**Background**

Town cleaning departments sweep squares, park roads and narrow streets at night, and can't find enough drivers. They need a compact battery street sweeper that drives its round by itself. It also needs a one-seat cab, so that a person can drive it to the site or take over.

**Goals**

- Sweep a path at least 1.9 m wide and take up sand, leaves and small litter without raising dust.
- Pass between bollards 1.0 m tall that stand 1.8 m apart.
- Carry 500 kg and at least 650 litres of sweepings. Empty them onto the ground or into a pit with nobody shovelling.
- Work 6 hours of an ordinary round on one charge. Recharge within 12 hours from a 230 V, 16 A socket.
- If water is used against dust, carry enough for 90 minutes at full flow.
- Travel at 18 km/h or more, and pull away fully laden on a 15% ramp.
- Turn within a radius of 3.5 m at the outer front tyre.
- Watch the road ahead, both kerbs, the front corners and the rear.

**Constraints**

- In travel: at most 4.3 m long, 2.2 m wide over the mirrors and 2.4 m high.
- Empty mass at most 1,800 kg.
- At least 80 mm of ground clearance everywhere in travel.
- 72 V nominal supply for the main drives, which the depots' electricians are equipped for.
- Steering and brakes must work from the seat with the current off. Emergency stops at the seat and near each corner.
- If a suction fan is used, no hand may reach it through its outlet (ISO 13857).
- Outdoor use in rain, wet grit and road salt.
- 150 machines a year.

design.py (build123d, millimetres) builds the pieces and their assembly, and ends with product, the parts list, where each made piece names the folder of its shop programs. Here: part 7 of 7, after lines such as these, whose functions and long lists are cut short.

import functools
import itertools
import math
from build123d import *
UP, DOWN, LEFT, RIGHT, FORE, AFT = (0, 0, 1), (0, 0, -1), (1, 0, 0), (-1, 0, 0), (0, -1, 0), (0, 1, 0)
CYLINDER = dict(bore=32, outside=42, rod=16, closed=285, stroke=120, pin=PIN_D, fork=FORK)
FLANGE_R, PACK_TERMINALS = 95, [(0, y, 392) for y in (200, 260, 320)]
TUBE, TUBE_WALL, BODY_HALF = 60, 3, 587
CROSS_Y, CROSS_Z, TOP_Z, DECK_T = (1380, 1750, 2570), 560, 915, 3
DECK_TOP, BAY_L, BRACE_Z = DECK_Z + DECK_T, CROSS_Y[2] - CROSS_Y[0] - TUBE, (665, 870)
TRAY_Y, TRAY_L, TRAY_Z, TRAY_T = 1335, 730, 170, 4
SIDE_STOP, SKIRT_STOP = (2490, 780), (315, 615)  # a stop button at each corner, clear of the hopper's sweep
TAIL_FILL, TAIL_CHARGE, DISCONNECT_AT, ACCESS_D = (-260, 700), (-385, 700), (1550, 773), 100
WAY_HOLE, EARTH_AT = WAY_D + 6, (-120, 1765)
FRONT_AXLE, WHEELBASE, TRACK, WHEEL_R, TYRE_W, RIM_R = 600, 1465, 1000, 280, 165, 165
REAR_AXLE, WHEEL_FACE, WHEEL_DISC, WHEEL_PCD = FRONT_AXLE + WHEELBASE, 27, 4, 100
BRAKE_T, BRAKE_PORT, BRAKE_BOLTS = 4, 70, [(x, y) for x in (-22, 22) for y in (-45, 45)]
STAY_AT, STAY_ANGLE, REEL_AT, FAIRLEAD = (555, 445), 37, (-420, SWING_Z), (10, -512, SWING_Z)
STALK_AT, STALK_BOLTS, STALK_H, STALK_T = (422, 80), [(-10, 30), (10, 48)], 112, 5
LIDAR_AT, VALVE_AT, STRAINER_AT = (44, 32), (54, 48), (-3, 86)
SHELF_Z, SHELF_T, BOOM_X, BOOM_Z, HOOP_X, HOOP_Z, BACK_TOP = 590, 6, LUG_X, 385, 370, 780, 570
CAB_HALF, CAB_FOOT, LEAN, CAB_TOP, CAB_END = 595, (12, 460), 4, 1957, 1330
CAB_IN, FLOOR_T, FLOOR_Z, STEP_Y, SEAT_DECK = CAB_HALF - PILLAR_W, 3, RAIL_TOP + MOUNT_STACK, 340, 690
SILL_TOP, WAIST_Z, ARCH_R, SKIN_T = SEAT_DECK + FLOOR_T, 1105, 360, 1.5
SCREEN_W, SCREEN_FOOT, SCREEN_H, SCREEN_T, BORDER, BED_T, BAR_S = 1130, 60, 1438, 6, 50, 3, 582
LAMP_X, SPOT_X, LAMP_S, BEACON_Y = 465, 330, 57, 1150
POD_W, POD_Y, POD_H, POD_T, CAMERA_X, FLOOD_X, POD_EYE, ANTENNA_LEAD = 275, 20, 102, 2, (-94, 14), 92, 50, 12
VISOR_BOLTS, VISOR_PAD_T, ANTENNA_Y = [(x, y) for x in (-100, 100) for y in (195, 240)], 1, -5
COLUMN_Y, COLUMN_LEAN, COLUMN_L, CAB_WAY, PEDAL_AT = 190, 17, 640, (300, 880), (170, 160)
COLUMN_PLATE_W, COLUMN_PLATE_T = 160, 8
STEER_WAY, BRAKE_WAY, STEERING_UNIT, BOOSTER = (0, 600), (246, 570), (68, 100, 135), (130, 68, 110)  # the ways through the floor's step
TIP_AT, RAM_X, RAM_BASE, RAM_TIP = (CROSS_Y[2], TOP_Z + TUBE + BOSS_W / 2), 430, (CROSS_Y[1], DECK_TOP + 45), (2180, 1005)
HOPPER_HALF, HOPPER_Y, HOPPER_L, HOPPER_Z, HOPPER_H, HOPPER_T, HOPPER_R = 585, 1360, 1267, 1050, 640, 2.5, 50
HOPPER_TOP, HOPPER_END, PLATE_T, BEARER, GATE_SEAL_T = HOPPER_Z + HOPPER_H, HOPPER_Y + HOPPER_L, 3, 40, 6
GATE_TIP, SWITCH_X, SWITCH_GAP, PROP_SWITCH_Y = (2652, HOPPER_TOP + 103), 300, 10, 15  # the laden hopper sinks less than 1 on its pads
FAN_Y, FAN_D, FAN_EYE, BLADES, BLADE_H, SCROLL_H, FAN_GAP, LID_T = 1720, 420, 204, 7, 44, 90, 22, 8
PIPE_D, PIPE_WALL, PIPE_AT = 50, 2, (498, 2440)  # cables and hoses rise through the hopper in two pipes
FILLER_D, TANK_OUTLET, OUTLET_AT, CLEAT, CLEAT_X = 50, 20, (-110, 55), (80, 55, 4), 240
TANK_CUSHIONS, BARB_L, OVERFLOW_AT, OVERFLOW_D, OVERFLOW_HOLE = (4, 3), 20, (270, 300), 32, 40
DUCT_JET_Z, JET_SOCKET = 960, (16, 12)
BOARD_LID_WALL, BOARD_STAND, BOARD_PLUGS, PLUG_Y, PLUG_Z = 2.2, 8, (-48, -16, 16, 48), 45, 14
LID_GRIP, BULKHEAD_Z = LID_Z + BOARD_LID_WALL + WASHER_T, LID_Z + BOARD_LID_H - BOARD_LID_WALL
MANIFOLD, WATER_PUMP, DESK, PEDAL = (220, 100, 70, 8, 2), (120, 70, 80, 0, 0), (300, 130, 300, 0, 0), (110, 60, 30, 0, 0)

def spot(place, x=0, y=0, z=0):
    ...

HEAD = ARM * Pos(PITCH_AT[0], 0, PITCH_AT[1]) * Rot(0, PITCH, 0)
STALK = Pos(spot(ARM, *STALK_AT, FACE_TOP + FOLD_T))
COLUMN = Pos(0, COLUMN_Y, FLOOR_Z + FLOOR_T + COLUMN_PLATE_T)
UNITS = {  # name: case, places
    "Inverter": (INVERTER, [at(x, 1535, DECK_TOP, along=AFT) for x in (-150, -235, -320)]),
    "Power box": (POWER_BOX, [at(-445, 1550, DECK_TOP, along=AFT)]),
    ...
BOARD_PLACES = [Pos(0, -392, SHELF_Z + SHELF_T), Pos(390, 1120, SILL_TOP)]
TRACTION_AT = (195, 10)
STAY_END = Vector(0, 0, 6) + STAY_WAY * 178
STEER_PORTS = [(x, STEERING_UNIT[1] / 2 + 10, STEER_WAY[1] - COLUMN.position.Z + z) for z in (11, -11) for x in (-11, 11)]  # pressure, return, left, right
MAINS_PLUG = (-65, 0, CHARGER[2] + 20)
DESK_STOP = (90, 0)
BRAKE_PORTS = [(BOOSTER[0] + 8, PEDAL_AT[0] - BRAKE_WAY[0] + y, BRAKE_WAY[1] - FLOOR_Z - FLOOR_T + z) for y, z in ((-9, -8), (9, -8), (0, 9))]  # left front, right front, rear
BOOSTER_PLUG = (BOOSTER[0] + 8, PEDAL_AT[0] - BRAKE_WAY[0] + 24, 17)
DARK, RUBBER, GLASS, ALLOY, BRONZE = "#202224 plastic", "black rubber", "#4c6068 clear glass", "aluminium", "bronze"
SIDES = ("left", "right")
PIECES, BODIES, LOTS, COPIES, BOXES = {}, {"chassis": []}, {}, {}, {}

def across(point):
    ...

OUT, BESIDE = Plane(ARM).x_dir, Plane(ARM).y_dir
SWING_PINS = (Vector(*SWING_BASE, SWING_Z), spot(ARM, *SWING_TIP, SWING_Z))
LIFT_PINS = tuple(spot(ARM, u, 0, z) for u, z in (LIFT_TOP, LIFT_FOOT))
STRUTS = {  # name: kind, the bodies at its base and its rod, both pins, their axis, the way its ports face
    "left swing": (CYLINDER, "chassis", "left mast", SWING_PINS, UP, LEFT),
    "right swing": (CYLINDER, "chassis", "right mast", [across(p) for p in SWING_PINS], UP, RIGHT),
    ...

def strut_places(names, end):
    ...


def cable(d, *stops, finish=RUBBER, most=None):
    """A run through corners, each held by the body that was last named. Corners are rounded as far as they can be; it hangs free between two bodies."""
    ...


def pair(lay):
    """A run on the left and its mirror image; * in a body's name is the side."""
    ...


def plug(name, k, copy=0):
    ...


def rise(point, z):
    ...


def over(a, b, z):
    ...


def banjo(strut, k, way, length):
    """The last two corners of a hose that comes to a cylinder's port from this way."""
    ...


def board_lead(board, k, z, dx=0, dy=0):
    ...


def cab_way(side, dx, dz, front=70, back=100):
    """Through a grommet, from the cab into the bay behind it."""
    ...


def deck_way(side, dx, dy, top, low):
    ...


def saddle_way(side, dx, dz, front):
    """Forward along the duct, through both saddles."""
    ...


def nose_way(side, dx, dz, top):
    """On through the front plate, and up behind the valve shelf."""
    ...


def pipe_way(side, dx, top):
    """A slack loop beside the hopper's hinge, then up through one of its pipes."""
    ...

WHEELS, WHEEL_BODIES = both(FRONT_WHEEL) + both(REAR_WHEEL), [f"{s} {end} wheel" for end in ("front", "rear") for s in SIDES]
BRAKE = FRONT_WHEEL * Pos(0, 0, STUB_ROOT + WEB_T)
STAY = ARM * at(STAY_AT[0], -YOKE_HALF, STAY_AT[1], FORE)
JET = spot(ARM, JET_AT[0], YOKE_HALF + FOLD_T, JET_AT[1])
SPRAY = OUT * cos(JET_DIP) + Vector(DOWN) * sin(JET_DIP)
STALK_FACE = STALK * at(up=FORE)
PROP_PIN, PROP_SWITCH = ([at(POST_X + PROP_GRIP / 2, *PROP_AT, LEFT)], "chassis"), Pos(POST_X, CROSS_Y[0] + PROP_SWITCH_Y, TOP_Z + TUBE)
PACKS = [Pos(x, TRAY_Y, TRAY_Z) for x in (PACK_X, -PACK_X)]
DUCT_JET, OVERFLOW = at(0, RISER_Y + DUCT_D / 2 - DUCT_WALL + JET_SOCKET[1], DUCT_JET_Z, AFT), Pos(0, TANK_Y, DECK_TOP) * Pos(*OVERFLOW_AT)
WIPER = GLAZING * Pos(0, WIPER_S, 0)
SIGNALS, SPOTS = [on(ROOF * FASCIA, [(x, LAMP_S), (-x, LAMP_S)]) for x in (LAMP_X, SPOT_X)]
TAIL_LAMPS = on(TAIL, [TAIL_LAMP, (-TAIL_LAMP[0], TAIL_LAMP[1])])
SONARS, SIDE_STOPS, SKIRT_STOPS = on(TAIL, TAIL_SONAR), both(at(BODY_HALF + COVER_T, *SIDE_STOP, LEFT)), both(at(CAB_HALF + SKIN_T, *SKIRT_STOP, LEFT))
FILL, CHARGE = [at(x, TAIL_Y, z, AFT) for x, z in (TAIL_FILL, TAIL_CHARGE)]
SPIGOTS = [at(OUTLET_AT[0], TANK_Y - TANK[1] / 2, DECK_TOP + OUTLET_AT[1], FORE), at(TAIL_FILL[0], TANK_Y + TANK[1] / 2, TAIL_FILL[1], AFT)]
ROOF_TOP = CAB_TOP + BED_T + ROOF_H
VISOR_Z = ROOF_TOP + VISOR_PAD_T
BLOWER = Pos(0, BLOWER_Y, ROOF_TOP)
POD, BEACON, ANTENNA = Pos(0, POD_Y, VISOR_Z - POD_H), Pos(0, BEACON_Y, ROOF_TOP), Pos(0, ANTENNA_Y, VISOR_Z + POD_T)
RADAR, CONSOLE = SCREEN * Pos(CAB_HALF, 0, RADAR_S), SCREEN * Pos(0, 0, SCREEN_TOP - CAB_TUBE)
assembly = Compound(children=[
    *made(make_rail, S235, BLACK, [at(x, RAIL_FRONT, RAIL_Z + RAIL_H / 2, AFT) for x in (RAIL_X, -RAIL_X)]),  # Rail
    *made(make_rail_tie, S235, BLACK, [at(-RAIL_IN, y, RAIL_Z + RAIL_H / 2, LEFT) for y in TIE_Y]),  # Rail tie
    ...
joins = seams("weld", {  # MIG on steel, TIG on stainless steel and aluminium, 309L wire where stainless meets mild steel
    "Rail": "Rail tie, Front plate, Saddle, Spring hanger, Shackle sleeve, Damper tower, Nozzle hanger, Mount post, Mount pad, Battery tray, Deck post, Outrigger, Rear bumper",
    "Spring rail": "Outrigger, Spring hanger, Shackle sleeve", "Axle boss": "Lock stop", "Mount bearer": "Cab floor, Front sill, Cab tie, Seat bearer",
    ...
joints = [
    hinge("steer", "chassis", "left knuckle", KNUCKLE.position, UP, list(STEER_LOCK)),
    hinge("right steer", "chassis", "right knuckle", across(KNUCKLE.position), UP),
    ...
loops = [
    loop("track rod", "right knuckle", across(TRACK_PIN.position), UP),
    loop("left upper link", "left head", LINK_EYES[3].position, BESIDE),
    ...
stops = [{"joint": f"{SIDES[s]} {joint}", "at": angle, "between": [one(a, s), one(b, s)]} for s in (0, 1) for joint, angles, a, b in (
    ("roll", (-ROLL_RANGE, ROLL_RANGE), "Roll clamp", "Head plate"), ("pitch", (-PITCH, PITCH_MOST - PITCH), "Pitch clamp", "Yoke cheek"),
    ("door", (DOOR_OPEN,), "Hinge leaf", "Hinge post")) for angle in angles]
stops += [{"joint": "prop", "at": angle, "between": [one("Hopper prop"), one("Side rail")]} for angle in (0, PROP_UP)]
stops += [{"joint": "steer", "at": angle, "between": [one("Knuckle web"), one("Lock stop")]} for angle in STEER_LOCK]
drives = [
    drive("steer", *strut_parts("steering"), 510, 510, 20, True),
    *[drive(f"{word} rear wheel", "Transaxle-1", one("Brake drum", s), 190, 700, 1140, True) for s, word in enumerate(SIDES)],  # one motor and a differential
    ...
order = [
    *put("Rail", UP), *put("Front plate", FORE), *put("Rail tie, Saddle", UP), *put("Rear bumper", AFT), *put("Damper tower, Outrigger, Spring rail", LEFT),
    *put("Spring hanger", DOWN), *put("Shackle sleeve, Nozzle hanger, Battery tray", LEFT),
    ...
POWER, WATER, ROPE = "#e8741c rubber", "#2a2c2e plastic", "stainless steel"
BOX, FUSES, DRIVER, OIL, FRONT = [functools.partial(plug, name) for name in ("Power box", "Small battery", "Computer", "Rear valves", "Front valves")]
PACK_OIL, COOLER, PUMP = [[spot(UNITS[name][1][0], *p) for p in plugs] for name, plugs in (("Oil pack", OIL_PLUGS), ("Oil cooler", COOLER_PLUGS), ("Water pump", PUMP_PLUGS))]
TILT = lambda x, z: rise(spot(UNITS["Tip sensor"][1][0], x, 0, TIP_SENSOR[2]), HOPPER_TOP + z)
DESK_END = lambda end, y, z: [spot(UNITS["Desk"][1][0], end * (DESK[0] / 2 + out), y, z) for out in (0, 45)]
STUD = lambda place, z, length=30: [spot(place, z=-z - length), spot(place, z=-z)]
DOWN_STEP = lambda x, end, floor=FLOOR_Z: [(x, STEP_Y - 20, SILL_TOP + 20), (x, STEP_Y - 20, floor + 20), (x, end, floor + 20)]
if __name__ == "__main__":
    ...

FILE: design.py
    FROM_COLUMN, FROM_PEDAL = [[[port, Vector(port.X, STEP_Y + 60, port.Z)] for p in ports for port in [spot(place, *p)]] for place, ports in ((COLUMN, STEER_PORTS), (UNITS["Brake pedal"][1][0], BRAKE_PORTS))]
    PACK_LOOP = lambda k, side: 900 + 16 * k + 20 * side
    UNDER_ROOF = lambda k: [(-470 + 12 * k, 1250, 990), (-470 + 12 * k, 1250, ROOF_TOP - 55)]
    POD_WAY = lambda dx, dz: [(-40 + dx, y, CAB_TOP + BED_T + LAMP_S + dz) for y in (300, 102)]
    ALONG_RAM = -Plane(strut_places(["left ram"], 0)[0][0]).z_dir
    ON_BARREL = lambda pins, along, way: [pins[0] + (pins[1] - pins[0]).normalized() * along + Vector(way) * (CYLINDER["outside"] / 2 + out) for out in (0, 55)]
    cables = [
        # 72 V
        *[cable(d, spot(PACKS[s], *PACK_TERMINALS[k]) + Vector(13 * (2 * s - 1), 0, 0), *deck_way(-1, 12 - 24 * s, 20 * k - 22 - 8 * (k == 2), PACK_LOOP(k, s), TRAY_Z + PACK_TERMINALS[k][2])[::-1],
                *rise(BOX(9 + 2 * k + s), PACK_LOOP(k, s))[::-1], finish=finish) for s in (0, 1) for k, (d, finish) in enumerate(((14, POWER), (14, POWER), (6, RUBBER)))],
        *[cable(d, *over(BOX(fuse), plug("Inverter", 1, k), z), finish=POWER) for k, (d, fuse, z) in enumerate(((26, 8, 980), (23, 4, 940), (19, 7, 905)))],
        cable(17, *over(BOX(5), plug("Charger", 0), 960), finish=POWER),
        cable(10, spot(CHARGE, z=-20), (TAIL_CHARGE[0], 1850, TAIL_CHARGE[1]), (-360, 1775, 870), *rise(spot(UNITS["Charger"][1][0], *MAINS_PLUG), 870)[::-1], finish="#2458a8 rubber"),
        cable(5, *over(plug("Charger", 0) + Vector(7, 0, 0), Vector(*EARTH_AT, DECK_TOP + 18), 815), finish="#9ab520 plastic"),
        cable(10, *rise(plug("Converter", 0), CAB_WAY[1] - 12), *cab_way(-1, 0, -12), *rise(BOX(0), CAB_WAY[1] - 5)[::-1], finish=POWER),
        cable(30, *rise(plug("Inverter", 2, 0), 925), *deck_way(1, -21, 0, 925, 500), (40, REAR_AXLE, 500), *rise((40, REAR_AXLE + TRACTION_AT[0], WHEEL_R + TRACTION_AT[1] + 112), 500)[::-1], finish=POWER),
        cable(27, *rise(plug("Inverter", 2, 1), 940), (-PIPE_AT[0], 1740, 900), *pipe_way(-1, 0, 100)[1:], (-288, 2400, HOPPER_TOP + 90), (-288, 2260, HOPPER_TOP + 69), (-288, 2090, HOPPER_TOP + 69),
              (-288, 1900, HOPPER_TOP + 200), (-288, FAN_Y - 86, HOPPER_TOP + 200), (-32, FAN_Y - 86, HOPPER_TOP + 200), finish=POWER),
        cable(22, *rise(plug("Inverter", 2, 2), 1015), (40, 1700, 1015), PACK_OIL[0] + Vector(AFT) * 100, PACK_OIL[0], finish=POWER),
        # 12 V and signals in the cab and the bay
        cable(10, *over(plug("Converter", 1), FUSES(10), 940)),
        cable(8, *over(FUSES(11), DRIVER(1), 925)),
        cable(10, *rise(FUSES(9), 955), *board_lead(1, 0, 955)[::-1]),
        *[cable(3, *[spot(place, x, y, z) for y, z in ((0, BULKHEAD_Z - 8), (0, 33), (PLUG_Y + 18, 33), (PLUG_Y + 18, PLUG_Z), (PLUG_Y, PLUG_Z))]) for place in BOARD_PLACES for x in BOARD_PLUGS],
        cable(10, *rise(FUSES(3), 930), *cab_way(-1, -12, 8), (-120, 1440, 915), (-110, 1590, 915), *deck_way(-1, -26, 4, 915, 560), *nose_way(-1, 8, 6, 740), (-150, -140, 740),
              (-150, -320, 740), *board_lead(0, 0, 740)[::-1]),
        cable(8, *rise(DRIVER(3), CAB_WAY[1] + 8), *cab_way(-1, 12, 8), *rise(BOX(1), CAB_WAY[1] + 8)[::-1]),
        cable(6, *[spot(UNITS["Desk"][1][0], DESK_STOP[0] + out, 0, DESK[2] + 5) for out in (15, 300)], *cab_way(-1, 0, 18), *rise(BOX(2), CAB_WAY[1] + 18)[::-1]),
        *[cable(6, *over(a, plug("Inverter", 0, k), 862)) for a, k in ((BOX(6), 2), (plug("Inverter", 0, 2), 1), (plug("Inverter", 0, 1), 0))],
        cable(8, *rise(DRIVER(0), 850), (-250, 1010, 850), *DESK_END(1, -30, 157)[::-1]),
        cable(5, *DESK_END(-1, 20, 20), *DOWN_STEP(-PEDAL_AT[0], PEDAL_AT[1] + PEDAL[0] / 2)),
        cable(6, *DESK_END(-1, -20, 20), (-370, SKIRT_STOP[0], SILL_TOP + 20), (-370, *SKIRT_STOP), spot(SKIRT_STOPS[1], z=-20)),
        cable(6, *STUD(SKIRT_STOPS[1], 20)[::-1], *[(x, STEP_Y - 8, SEAT_DECK - 30) for x in (-480, 480)], *STUD(SKIRT_STOPS[0], 20)),
        *[cable(8, *rise(FUSES(fuse), 920), (x, 1000, 920), (x, 1000, SILL_TOP + 20), (x, 480, SILL_TOP + 20), *DOWN_STEP(*end)) for fuse, x, end in (
            (6, -270, (0, COLUMN_Y + STEERING_UNIT[1] / 2, FLOOR_Z + COLUMN_PLATE_T)), (8, -255, (PEDAL_AT[0] - BOOSTER_PLUG[1], PEDAL_AT[1] + BOOSTER_PLUG[0])))],
        cable(6, *rise(FUSES(0), 920), (-490, 900, 920), (-490, 900, SILL_TOP + 15), (-490, 130, SILL_TOP + 15), (-490, 110, WIPER.position.Z), (-120, 85, WIPER.position.Z), spot(WIPER, -62, 0, -40)),

        cable(10, *board_lead(1, 3, 868), *cab_way(1, 0, -12, 60), (410, 1490, 868), (410, 1665, 868), (410, 1665, DECK_TOP + 50), (365, 1665, DECK_TOP + 50)),
        cable(5, *board_lead(1, 2, 880, -3), *cab_way(1, -12, 0, 50), (110, 1440, 880), (110, 1600, 880), *rise(PUMP[2], 880)[::-1]),
        cable(4, *board_lead(1, 2, 892, 3), *cab_way(1, 0, 12, 50, 110), (SWITCH_X, CROSS_Y[0] + 60, TOP_Z + TUBE + 16), (SWITCH_X, CROSS_Y[0] + 15, TOP_Z + TUBE + 16)),
        cable(4, *board_lead(1, 1, 892, 3, 3), *cab_way(1, 12, 10, 50, 110), *[spot(PROP_SWITCH, *p) for p in ((-57, 45, -85), (-57, 45, 14), (-57, 0, 14), (-15, 0, 14))]),
        cable(4, *board_lead(1, 1, 872, 3, -3), *cab_way(1, 14, -10, 50), (522, 1500, 872), (522, 1900, 872), *rise(COOLER[2], 860)[::-1]),
        cable(4, *board_lead(1, 1, 886, -3, 3), *cab_way(1, 0, 0, 50), (500, 1520, 905), (500, 1700, 905), *pipe_way(1, -17, 60), *TILT(12, 60)[::-1]),
        cable(4, "hopper", *TILT(-12, 50), (400, 2320, HOPPER_TOP + 50), (380, 2420, HOPPER_TOP + 30), "gate barrel", *ON_BARREL(STRUTS["gate"][3], 170, LEFT)[::-1]),
        cable(4, *board_lead(1, 2, 886, 0, 4), *cab_way(1, -12, 10, 50), (100, 1440, 890), (100, 1590, 890), *deck_way(1, 26, -10, 890, 560), *saddle_way(1, -15, 0, 700),
              (110, 508, 350), "steering barrel", (110, 508, WHEEL_R + CYLINDER["outside"] / 2)),
        # Tail
        cable(8, *rise(FUSES(7), 940), *cab_way(-1, -14, -8), (-505, 1440, 905), (-505, 1760, 905), (-470, 2500, 890), *STUD(TAIL_LAMPS[0], 18, 70)),
        cable(5, *board_lead(1, 1, 880), *cab_way(1, 12, 0, 50), (515, 1520, 900), (515, 2500, 890), (490, 2612, 870), (490, 2612, 500), (470, 2560, 500), *STUD(SONARS[0], 20, 50)),
        cable(6, *STUD(TAIL_LAMPS[1], 18)[::-1], *STUD(TAIL_LAMPS[0], 18)),
        *[cable(3, *STUD(a, 20, 13)[::-1], *STUD(b, 20, 13)) for a, b in zip(SONARS, SONARS[1:])],
        cable(6, *rise(BOX(3), 875), (-515, 1530, 875), (-515, 1760, 895), (-515, SIDE_STOP[0], 895), *STUD(SIDE_STOPS[1], 20, 54)),
        cable(6, *STUD(SIDE_STOPS[1], 20, 70)[::-1], *[(x, CROSS_Y[2], SIDE_STOP[1]) for x in (-400, 400)], *STUD(SIDE_STOPS[0], 20, 70)),
        # Roof
        cable(8, *rise(FUSES(1), 990), *UNDER_ROOF(0), *STUD(SIGNALS[1], 18, 120)),
        *[cable(7, *STUD(a, 18)[::-1], *STUD(b, 18)) for a, b in ((SIGNALS[1], SPOTS[1]), (SPOTS[1], SPOTS[0]), (SPOTS[0], SIGNALS[0]))],
        cable(5, *rise(FUSES(2), 990), *UNDER_ROOF(1), *STUD(BEACON, 18, 37)),
        cable(8, *rise(FUSES(5), 990), *UNDER_ROOF(7), *STUD(BLOWER, 0, 55)),
        *[cable(4, *rise(DRIVER(2 + k + (k > 0)), 990), *UNDER_ROOF(2 + k), *POD_WAY(dx, dz), *ends) for k, (dx, dz, ends) in enumerate((
            (-5, -3, [(CAMERA_X[0], 102, POD.position.Z + 36), (CAMERA_X[0], POD_Y + 62, POD.position.Z + 36)]),
            (5, -3, [(CAMERA_X[1], 102, POD.position.Z + 36), (CAMERA_X[1], POD_Y + 62, POD.position.Z + 36)]),
            (-2, 5, [(x, y, VISOR_Z - ANTENNA_LEAD) for x, y in ((-42, 80), (0, 50), (0, ANTENNA_Y + 6))]),
            (5, 5, [(FLOOD_X, 102, POD.position.Z + 44), (FLOOD_X, POD_Y + 50, POD.position.Z + 44)])))],
        cable(6, *rise(DRIVER(7), 990), *UNDER_ROOF(6), (0, 400, ROOF_TOP - 55), spot(CONSOLE, 0, 200, -47), spot(CONSOLE, 0, 148, -47)),
        # Carrier and arms
        cable(10, *board_lead(0, 3, 735), (160, -310, 735), (160, -235, SHELF_Z + 50), (110, -235, SHELF_Z + 50)),
        *pair(lambda s: cable(4, *board_lead(0, 2, 760, 3, 3), (200, -306, 740), (220, -70, 600), (460, -36, 600), spot(RADAR, -115, -34, -110), spot(RADAR, -115, -34), spot(RADAR, -84, -34))),
        *pair(lambda s: cable(4, *board_lead(0, 2, 755, 3, -3), (200, -312, 730), (300, -320, 560), "*head", spot(STALK, -140, -10, 190), spot(STALK, -70, LIDAR_AT[1], STALK_H + 14),
                              spot(STALK, LIDAR_AT[0] - 56, LIDAR_AT[1], STALK_H + 14), most=60)),
        *pair(lambda s: cable(4, *board_lead(0, 2, 750, -3, -3), (200, -316, 720), (300, -330, 550), "*head", spot(STALK, -90, -50, 170), spot(STALK, -20, -50, VALVE_AT[1]), spot(STALK, 0, -18, VALVE_AT[1]),
                              spot(STALK, VALVE_AT[0] - 30, -18, VALVE_AT[1]), most=60)),
        *pair(lambda s: cable(4, *board_lead(0, 2, 765, -3, 3), (175, -303, 750), (175, -390, 540), "*swing barrel", *ON_BARREL(SWING_PINS, 100, UP)[::-1])),
        *pair(lambda s: cable(4, "*swing barrel", *ON_BARREL(SWING_PINS, 150, UP), (240, -345, 540), "*lift barrel", *ON_BARREL(LIFT_PINS, 130, -BESIDE)[::-1], most=60)),
        *pair(lambda s: cable(6, "*yoke", spot(STAY, *STAY_END), "chassis", FAIRLEAD, finish=ROPE)),
        # Water
        cable(16, spot(FILL, z=-20), spot(SPIGOTS[1], z=BARB_L), finish=WATER),
        cable(10, spot(SPIGOTS[0], z=BARB_L), (OUTLET_AT[0], 1715, DECK_TOP + OUTLET_AT[1]), (-WATER_PUMP[0] / 2, 1715, DECK_TOP + OUTLET_AT[1]), finish=WATER),
        cable(8, *rise(PUMP[3], DUCT_JET_Z), spot(DUCT_JET, z=70), spot(DUCT_JET, z=26), finish=WATER),
        *[cable(8, *rise(PUMP[s], 760 + 12 * s), *deck_way(-1, -10 - 9 * s, 27 - 4 * s, 760 + 12 * s, 560), *nose_way(-1, -9, 6 - 14 * s, 790 + 12 * s), (x * 150, -200, 790), (x * 330, -290, 590), f"{SIDES[s]} head",
                *[spot(STALK_FACE * Pos(*STRAINER_AT) * Rot(0, 0, 6), u, 0, 22) if x > 0 else across(spot(STALK_FACE * Pos(*STRAINER_AT) * Rot(0, 0, 6), u, 0, 22)) for u in (-150, -80)], finish=WATER, most=70)
          for s, x in enumerate((1, -1))],
        *pair(lambda s: cable(6, "*head", *[spot(STALK_FACE, *p, 22) for p in ((STRAINER_AT[0] + 14, STRAINER_AT[1] + 1), (VALVE_AT[0], STRAINER_AT[1] + 19), (VALVE_AT[0], VALVE_AT[1] + 30))], finish=WATER)),
        *pair(lambda s: cable(6, "*head", spot(STALK_FACE, VALVE_AT[0] + 30, VALVE_AT[1], 22), spot(STALK_FACE, 170, VALVE_AT[1], 22), "*yoke", JET + BESIDE * 42 - SPRAY * 90, JET + BESIDE * 42 - SPRAY * 10, finish=WATER)),
        # Oil, 15 MPa: two hoses to each cylinder and motor
        cable(14, *over(PACK_OIL[1], OIL(12), 930)),
        cable(14, *rise(OIL(13), 860), (490, 1770, 860), *rise(COOLER[0], 845)[::-1]),
        cable(14, *rise(COOLER[1], 940), (490, 1700, 950), *rise(PACK_OIL[2], 960)[::-1]),
        *[cable(14, *rise(OIL(k), 790), *deck_way(1, 0, 32 * k - 16, 790, 560), *nose_way(1, 9 - 18 * k, 7, 790 + 18 * k), *rise(FRONT(9 - k), 790 + 18 * k)[::-1]) for k in range(2)],
        *[cable(10, *rise(OIL(2 + k), 820), *deck_way(1, 18, 28 * k - 14, 820, 560), *saddle_way(1, 12 * k - 6, -11, 740), (125, 660, 560), *FROM_COLUMN[k][::-1]) for k in range(2)],
        *[cable(10, *FROM_COLUMN[2 + k], (110 + 20 * k, 440, 540), (110 + 20 * k, 440, 345), "steering barrel", *banjo("steering", k, UP, 50)) for k in range(2)],
        *[cable(10, *rise(OIL(10 + k), 900), *pipe_way(1, 16 * k - 8, 70 + 30 * k), "gate barrel", *way, *banjo("gate", k, LEFT, out))
          for k, (way, out) in enumerate((([(60, PIPE_AT[1], HOPPER_TOP + 70)], 60), ([], 200)))],
        cable(10, *rise(OIL(15), 830), (300, 1765, 830), "left ram barrel", *banjo("left ram", 0, RIGHT, 130)),
        cable(10, *rise(OIL(14), 800), (RAM_X, 1770, 800), "left ram barrel", *banjo("left ram", 1, ALONG_RAM, 300)),
        cable(10, *rise(OIL(7), 830), (100, 1768, 830), (-300, 1768, 830), "right ram barrel", *banjo("right ram", 0, LEFT, 50)),
        cable(10, *rise(OIL(6), 850), (100, 1755, 850), (-RAM_X + 60, 1755, 850), "right ram barrel", *banjo("right ram", 1, ALONG_RAM, 300)),
        cable(10, *rise(FRONT(7), 750), (0, -114, 750), "hoist barrel", *banjo("hoist", 0, UP, 100)),
        cable(10, *rise(FRONT(6), 770), (-50, -135, 770), (-50, -135, 400), "hoist barrel", *banjo("hoist", 1, RIGHT, 70)),
        *pair(lambda s: cable(11, *rise(FRONT(11), 1030), (270 - 70 * s, -215, 1030), (440 - 95 * s, -300, 770), (430 - 110 * s, -380, 520), "*swing barrel", *banjo("left swing", 0, LEFT, 170), most=260)),
        *pair(lambda s: cable(11, *rise(FRONT(10), 860), (200, -257, 860), (270, -275, 640), "*swing barrel", *banjo("left swing", 1, LEFT, 110), most=120)),
        *[run for k in range(2) for run in pair(lambda s: cable(11, *rise(FRONT(13 - k), 950 - 50 * k), (225, -230 - 50 * k, 950 - 50 * k), (255 + 15 * k, -290 - 30 * k, 830 - 140 * k), "*lift barrel",
                                                                *banjo("left lift", k, -BESIDE, 110), most=110))],
        *[run for k in range(2) for run in pair(lambda s: cable(16, *rise(FRONT(15 - k), 750), (230, -240 - 50 * k, 750), (340, -290 - 40 * k, 620), "*cradle", spot(HEAD, -150, -80 - 20 * k, 150),
                                                                *[spot(HEAD, u, 14 - 28 * k, z) for u, z in ((-95, 130), (-95, 17), (-44, 17))], most=120))],
        # Brake fluid: one circuit to each axle
        *[cable(8, *FROM_PEDAL[s], (x * 190, 540, 550), (x * 190, 680, 550), (x * 310, 680, 480), f"{SIDES[s]} knuckle", *[across(p) if s else p for z in (-62, -12) for p in [spot(BRAKE, BRAKE_PORT, 0, z)]])
          for s, x in enumerate((1, -1))],
        cable(8, *FROM_PEDAL[2], (140, 540, 590), (140, 1300, 530), (140, 1900, 530), *rise((20, REAR_AXLE, WHEEL_R + 65), 470)[::-1]),
    ]

    product = {
        "name": "Driverless electric street sweeper",
        "yearly": 150,
        "pieces": PIECES,
        "bodies": BODIES,
        "joins": joins,
        "joints": joints,
        "loops": loops,
        "stops": stops,
        "drives": drives,
        "tools": [{"on": "Hopper floor-1", "at": [0, HOPPER_Y + HOPPER_L / 2, HOPPER_Z + HOPPER_H / 3], "payload_kg": 500}],
        "rolls": {"along": FORE, "wheels": [[name, f"Tyre-{k + 1}"] for k, name in enumerate(WHEEL_BODIES)]},
        "slings": [["Suction hose-1", "chassis", "nozzle"]],
        "cables": cables,
        "order": order,
        "carries": [{"on": ["Seat-1"], "newtons": 1000}, {"on": ["Hopper floor-1"], "newtons": 5000}],
        "show": [
            {"move": {"left lift": -24.6, "right lift": -24.6, "nozzle lift": -10, "left swing": -25, "right swing": -25}, "seconds": 1},
            {"move": {"roll": 900, "left brush": 1080, "right brush": 1080, "fan": 3600, "left swing": 10, "wiper": 88}, "seconds": 1.5, "steady": True},
            {"move": {"roll": 1500, "left brush": 1800, "right brush": 1800, "fan": 6120, "right swing": 10, "steer": 25, "wiper": 0}, "seconds": 1, "steady": True},
            {"move": {"left lift": 8, "right lift": 8, "nozzle lift": 12, "left swing": 0, "right swing": 0, "steer": 0}, "seconds": 0.8},
            {"move": {"tip": 30}, "seconds": 0.6},
            {"move": {"tip": 50, "hopper door": 70}, "seconds": 0.8},
            {"move": {"tip": 30, "hopper door": 0}, "seconds": 0.6},
            {"move": {"tip": 0}, "seconds": 0.5},
        ],
        # 31 of the 34 kWh are used. On an ordinary round the fan runs at three quarters of its speed (2.4 kW), the brushes lightly loaded (1.7), with 1 for driving
        "spec": {"grams": 1610000, "volts": 72, "run_hours": 6},
    }
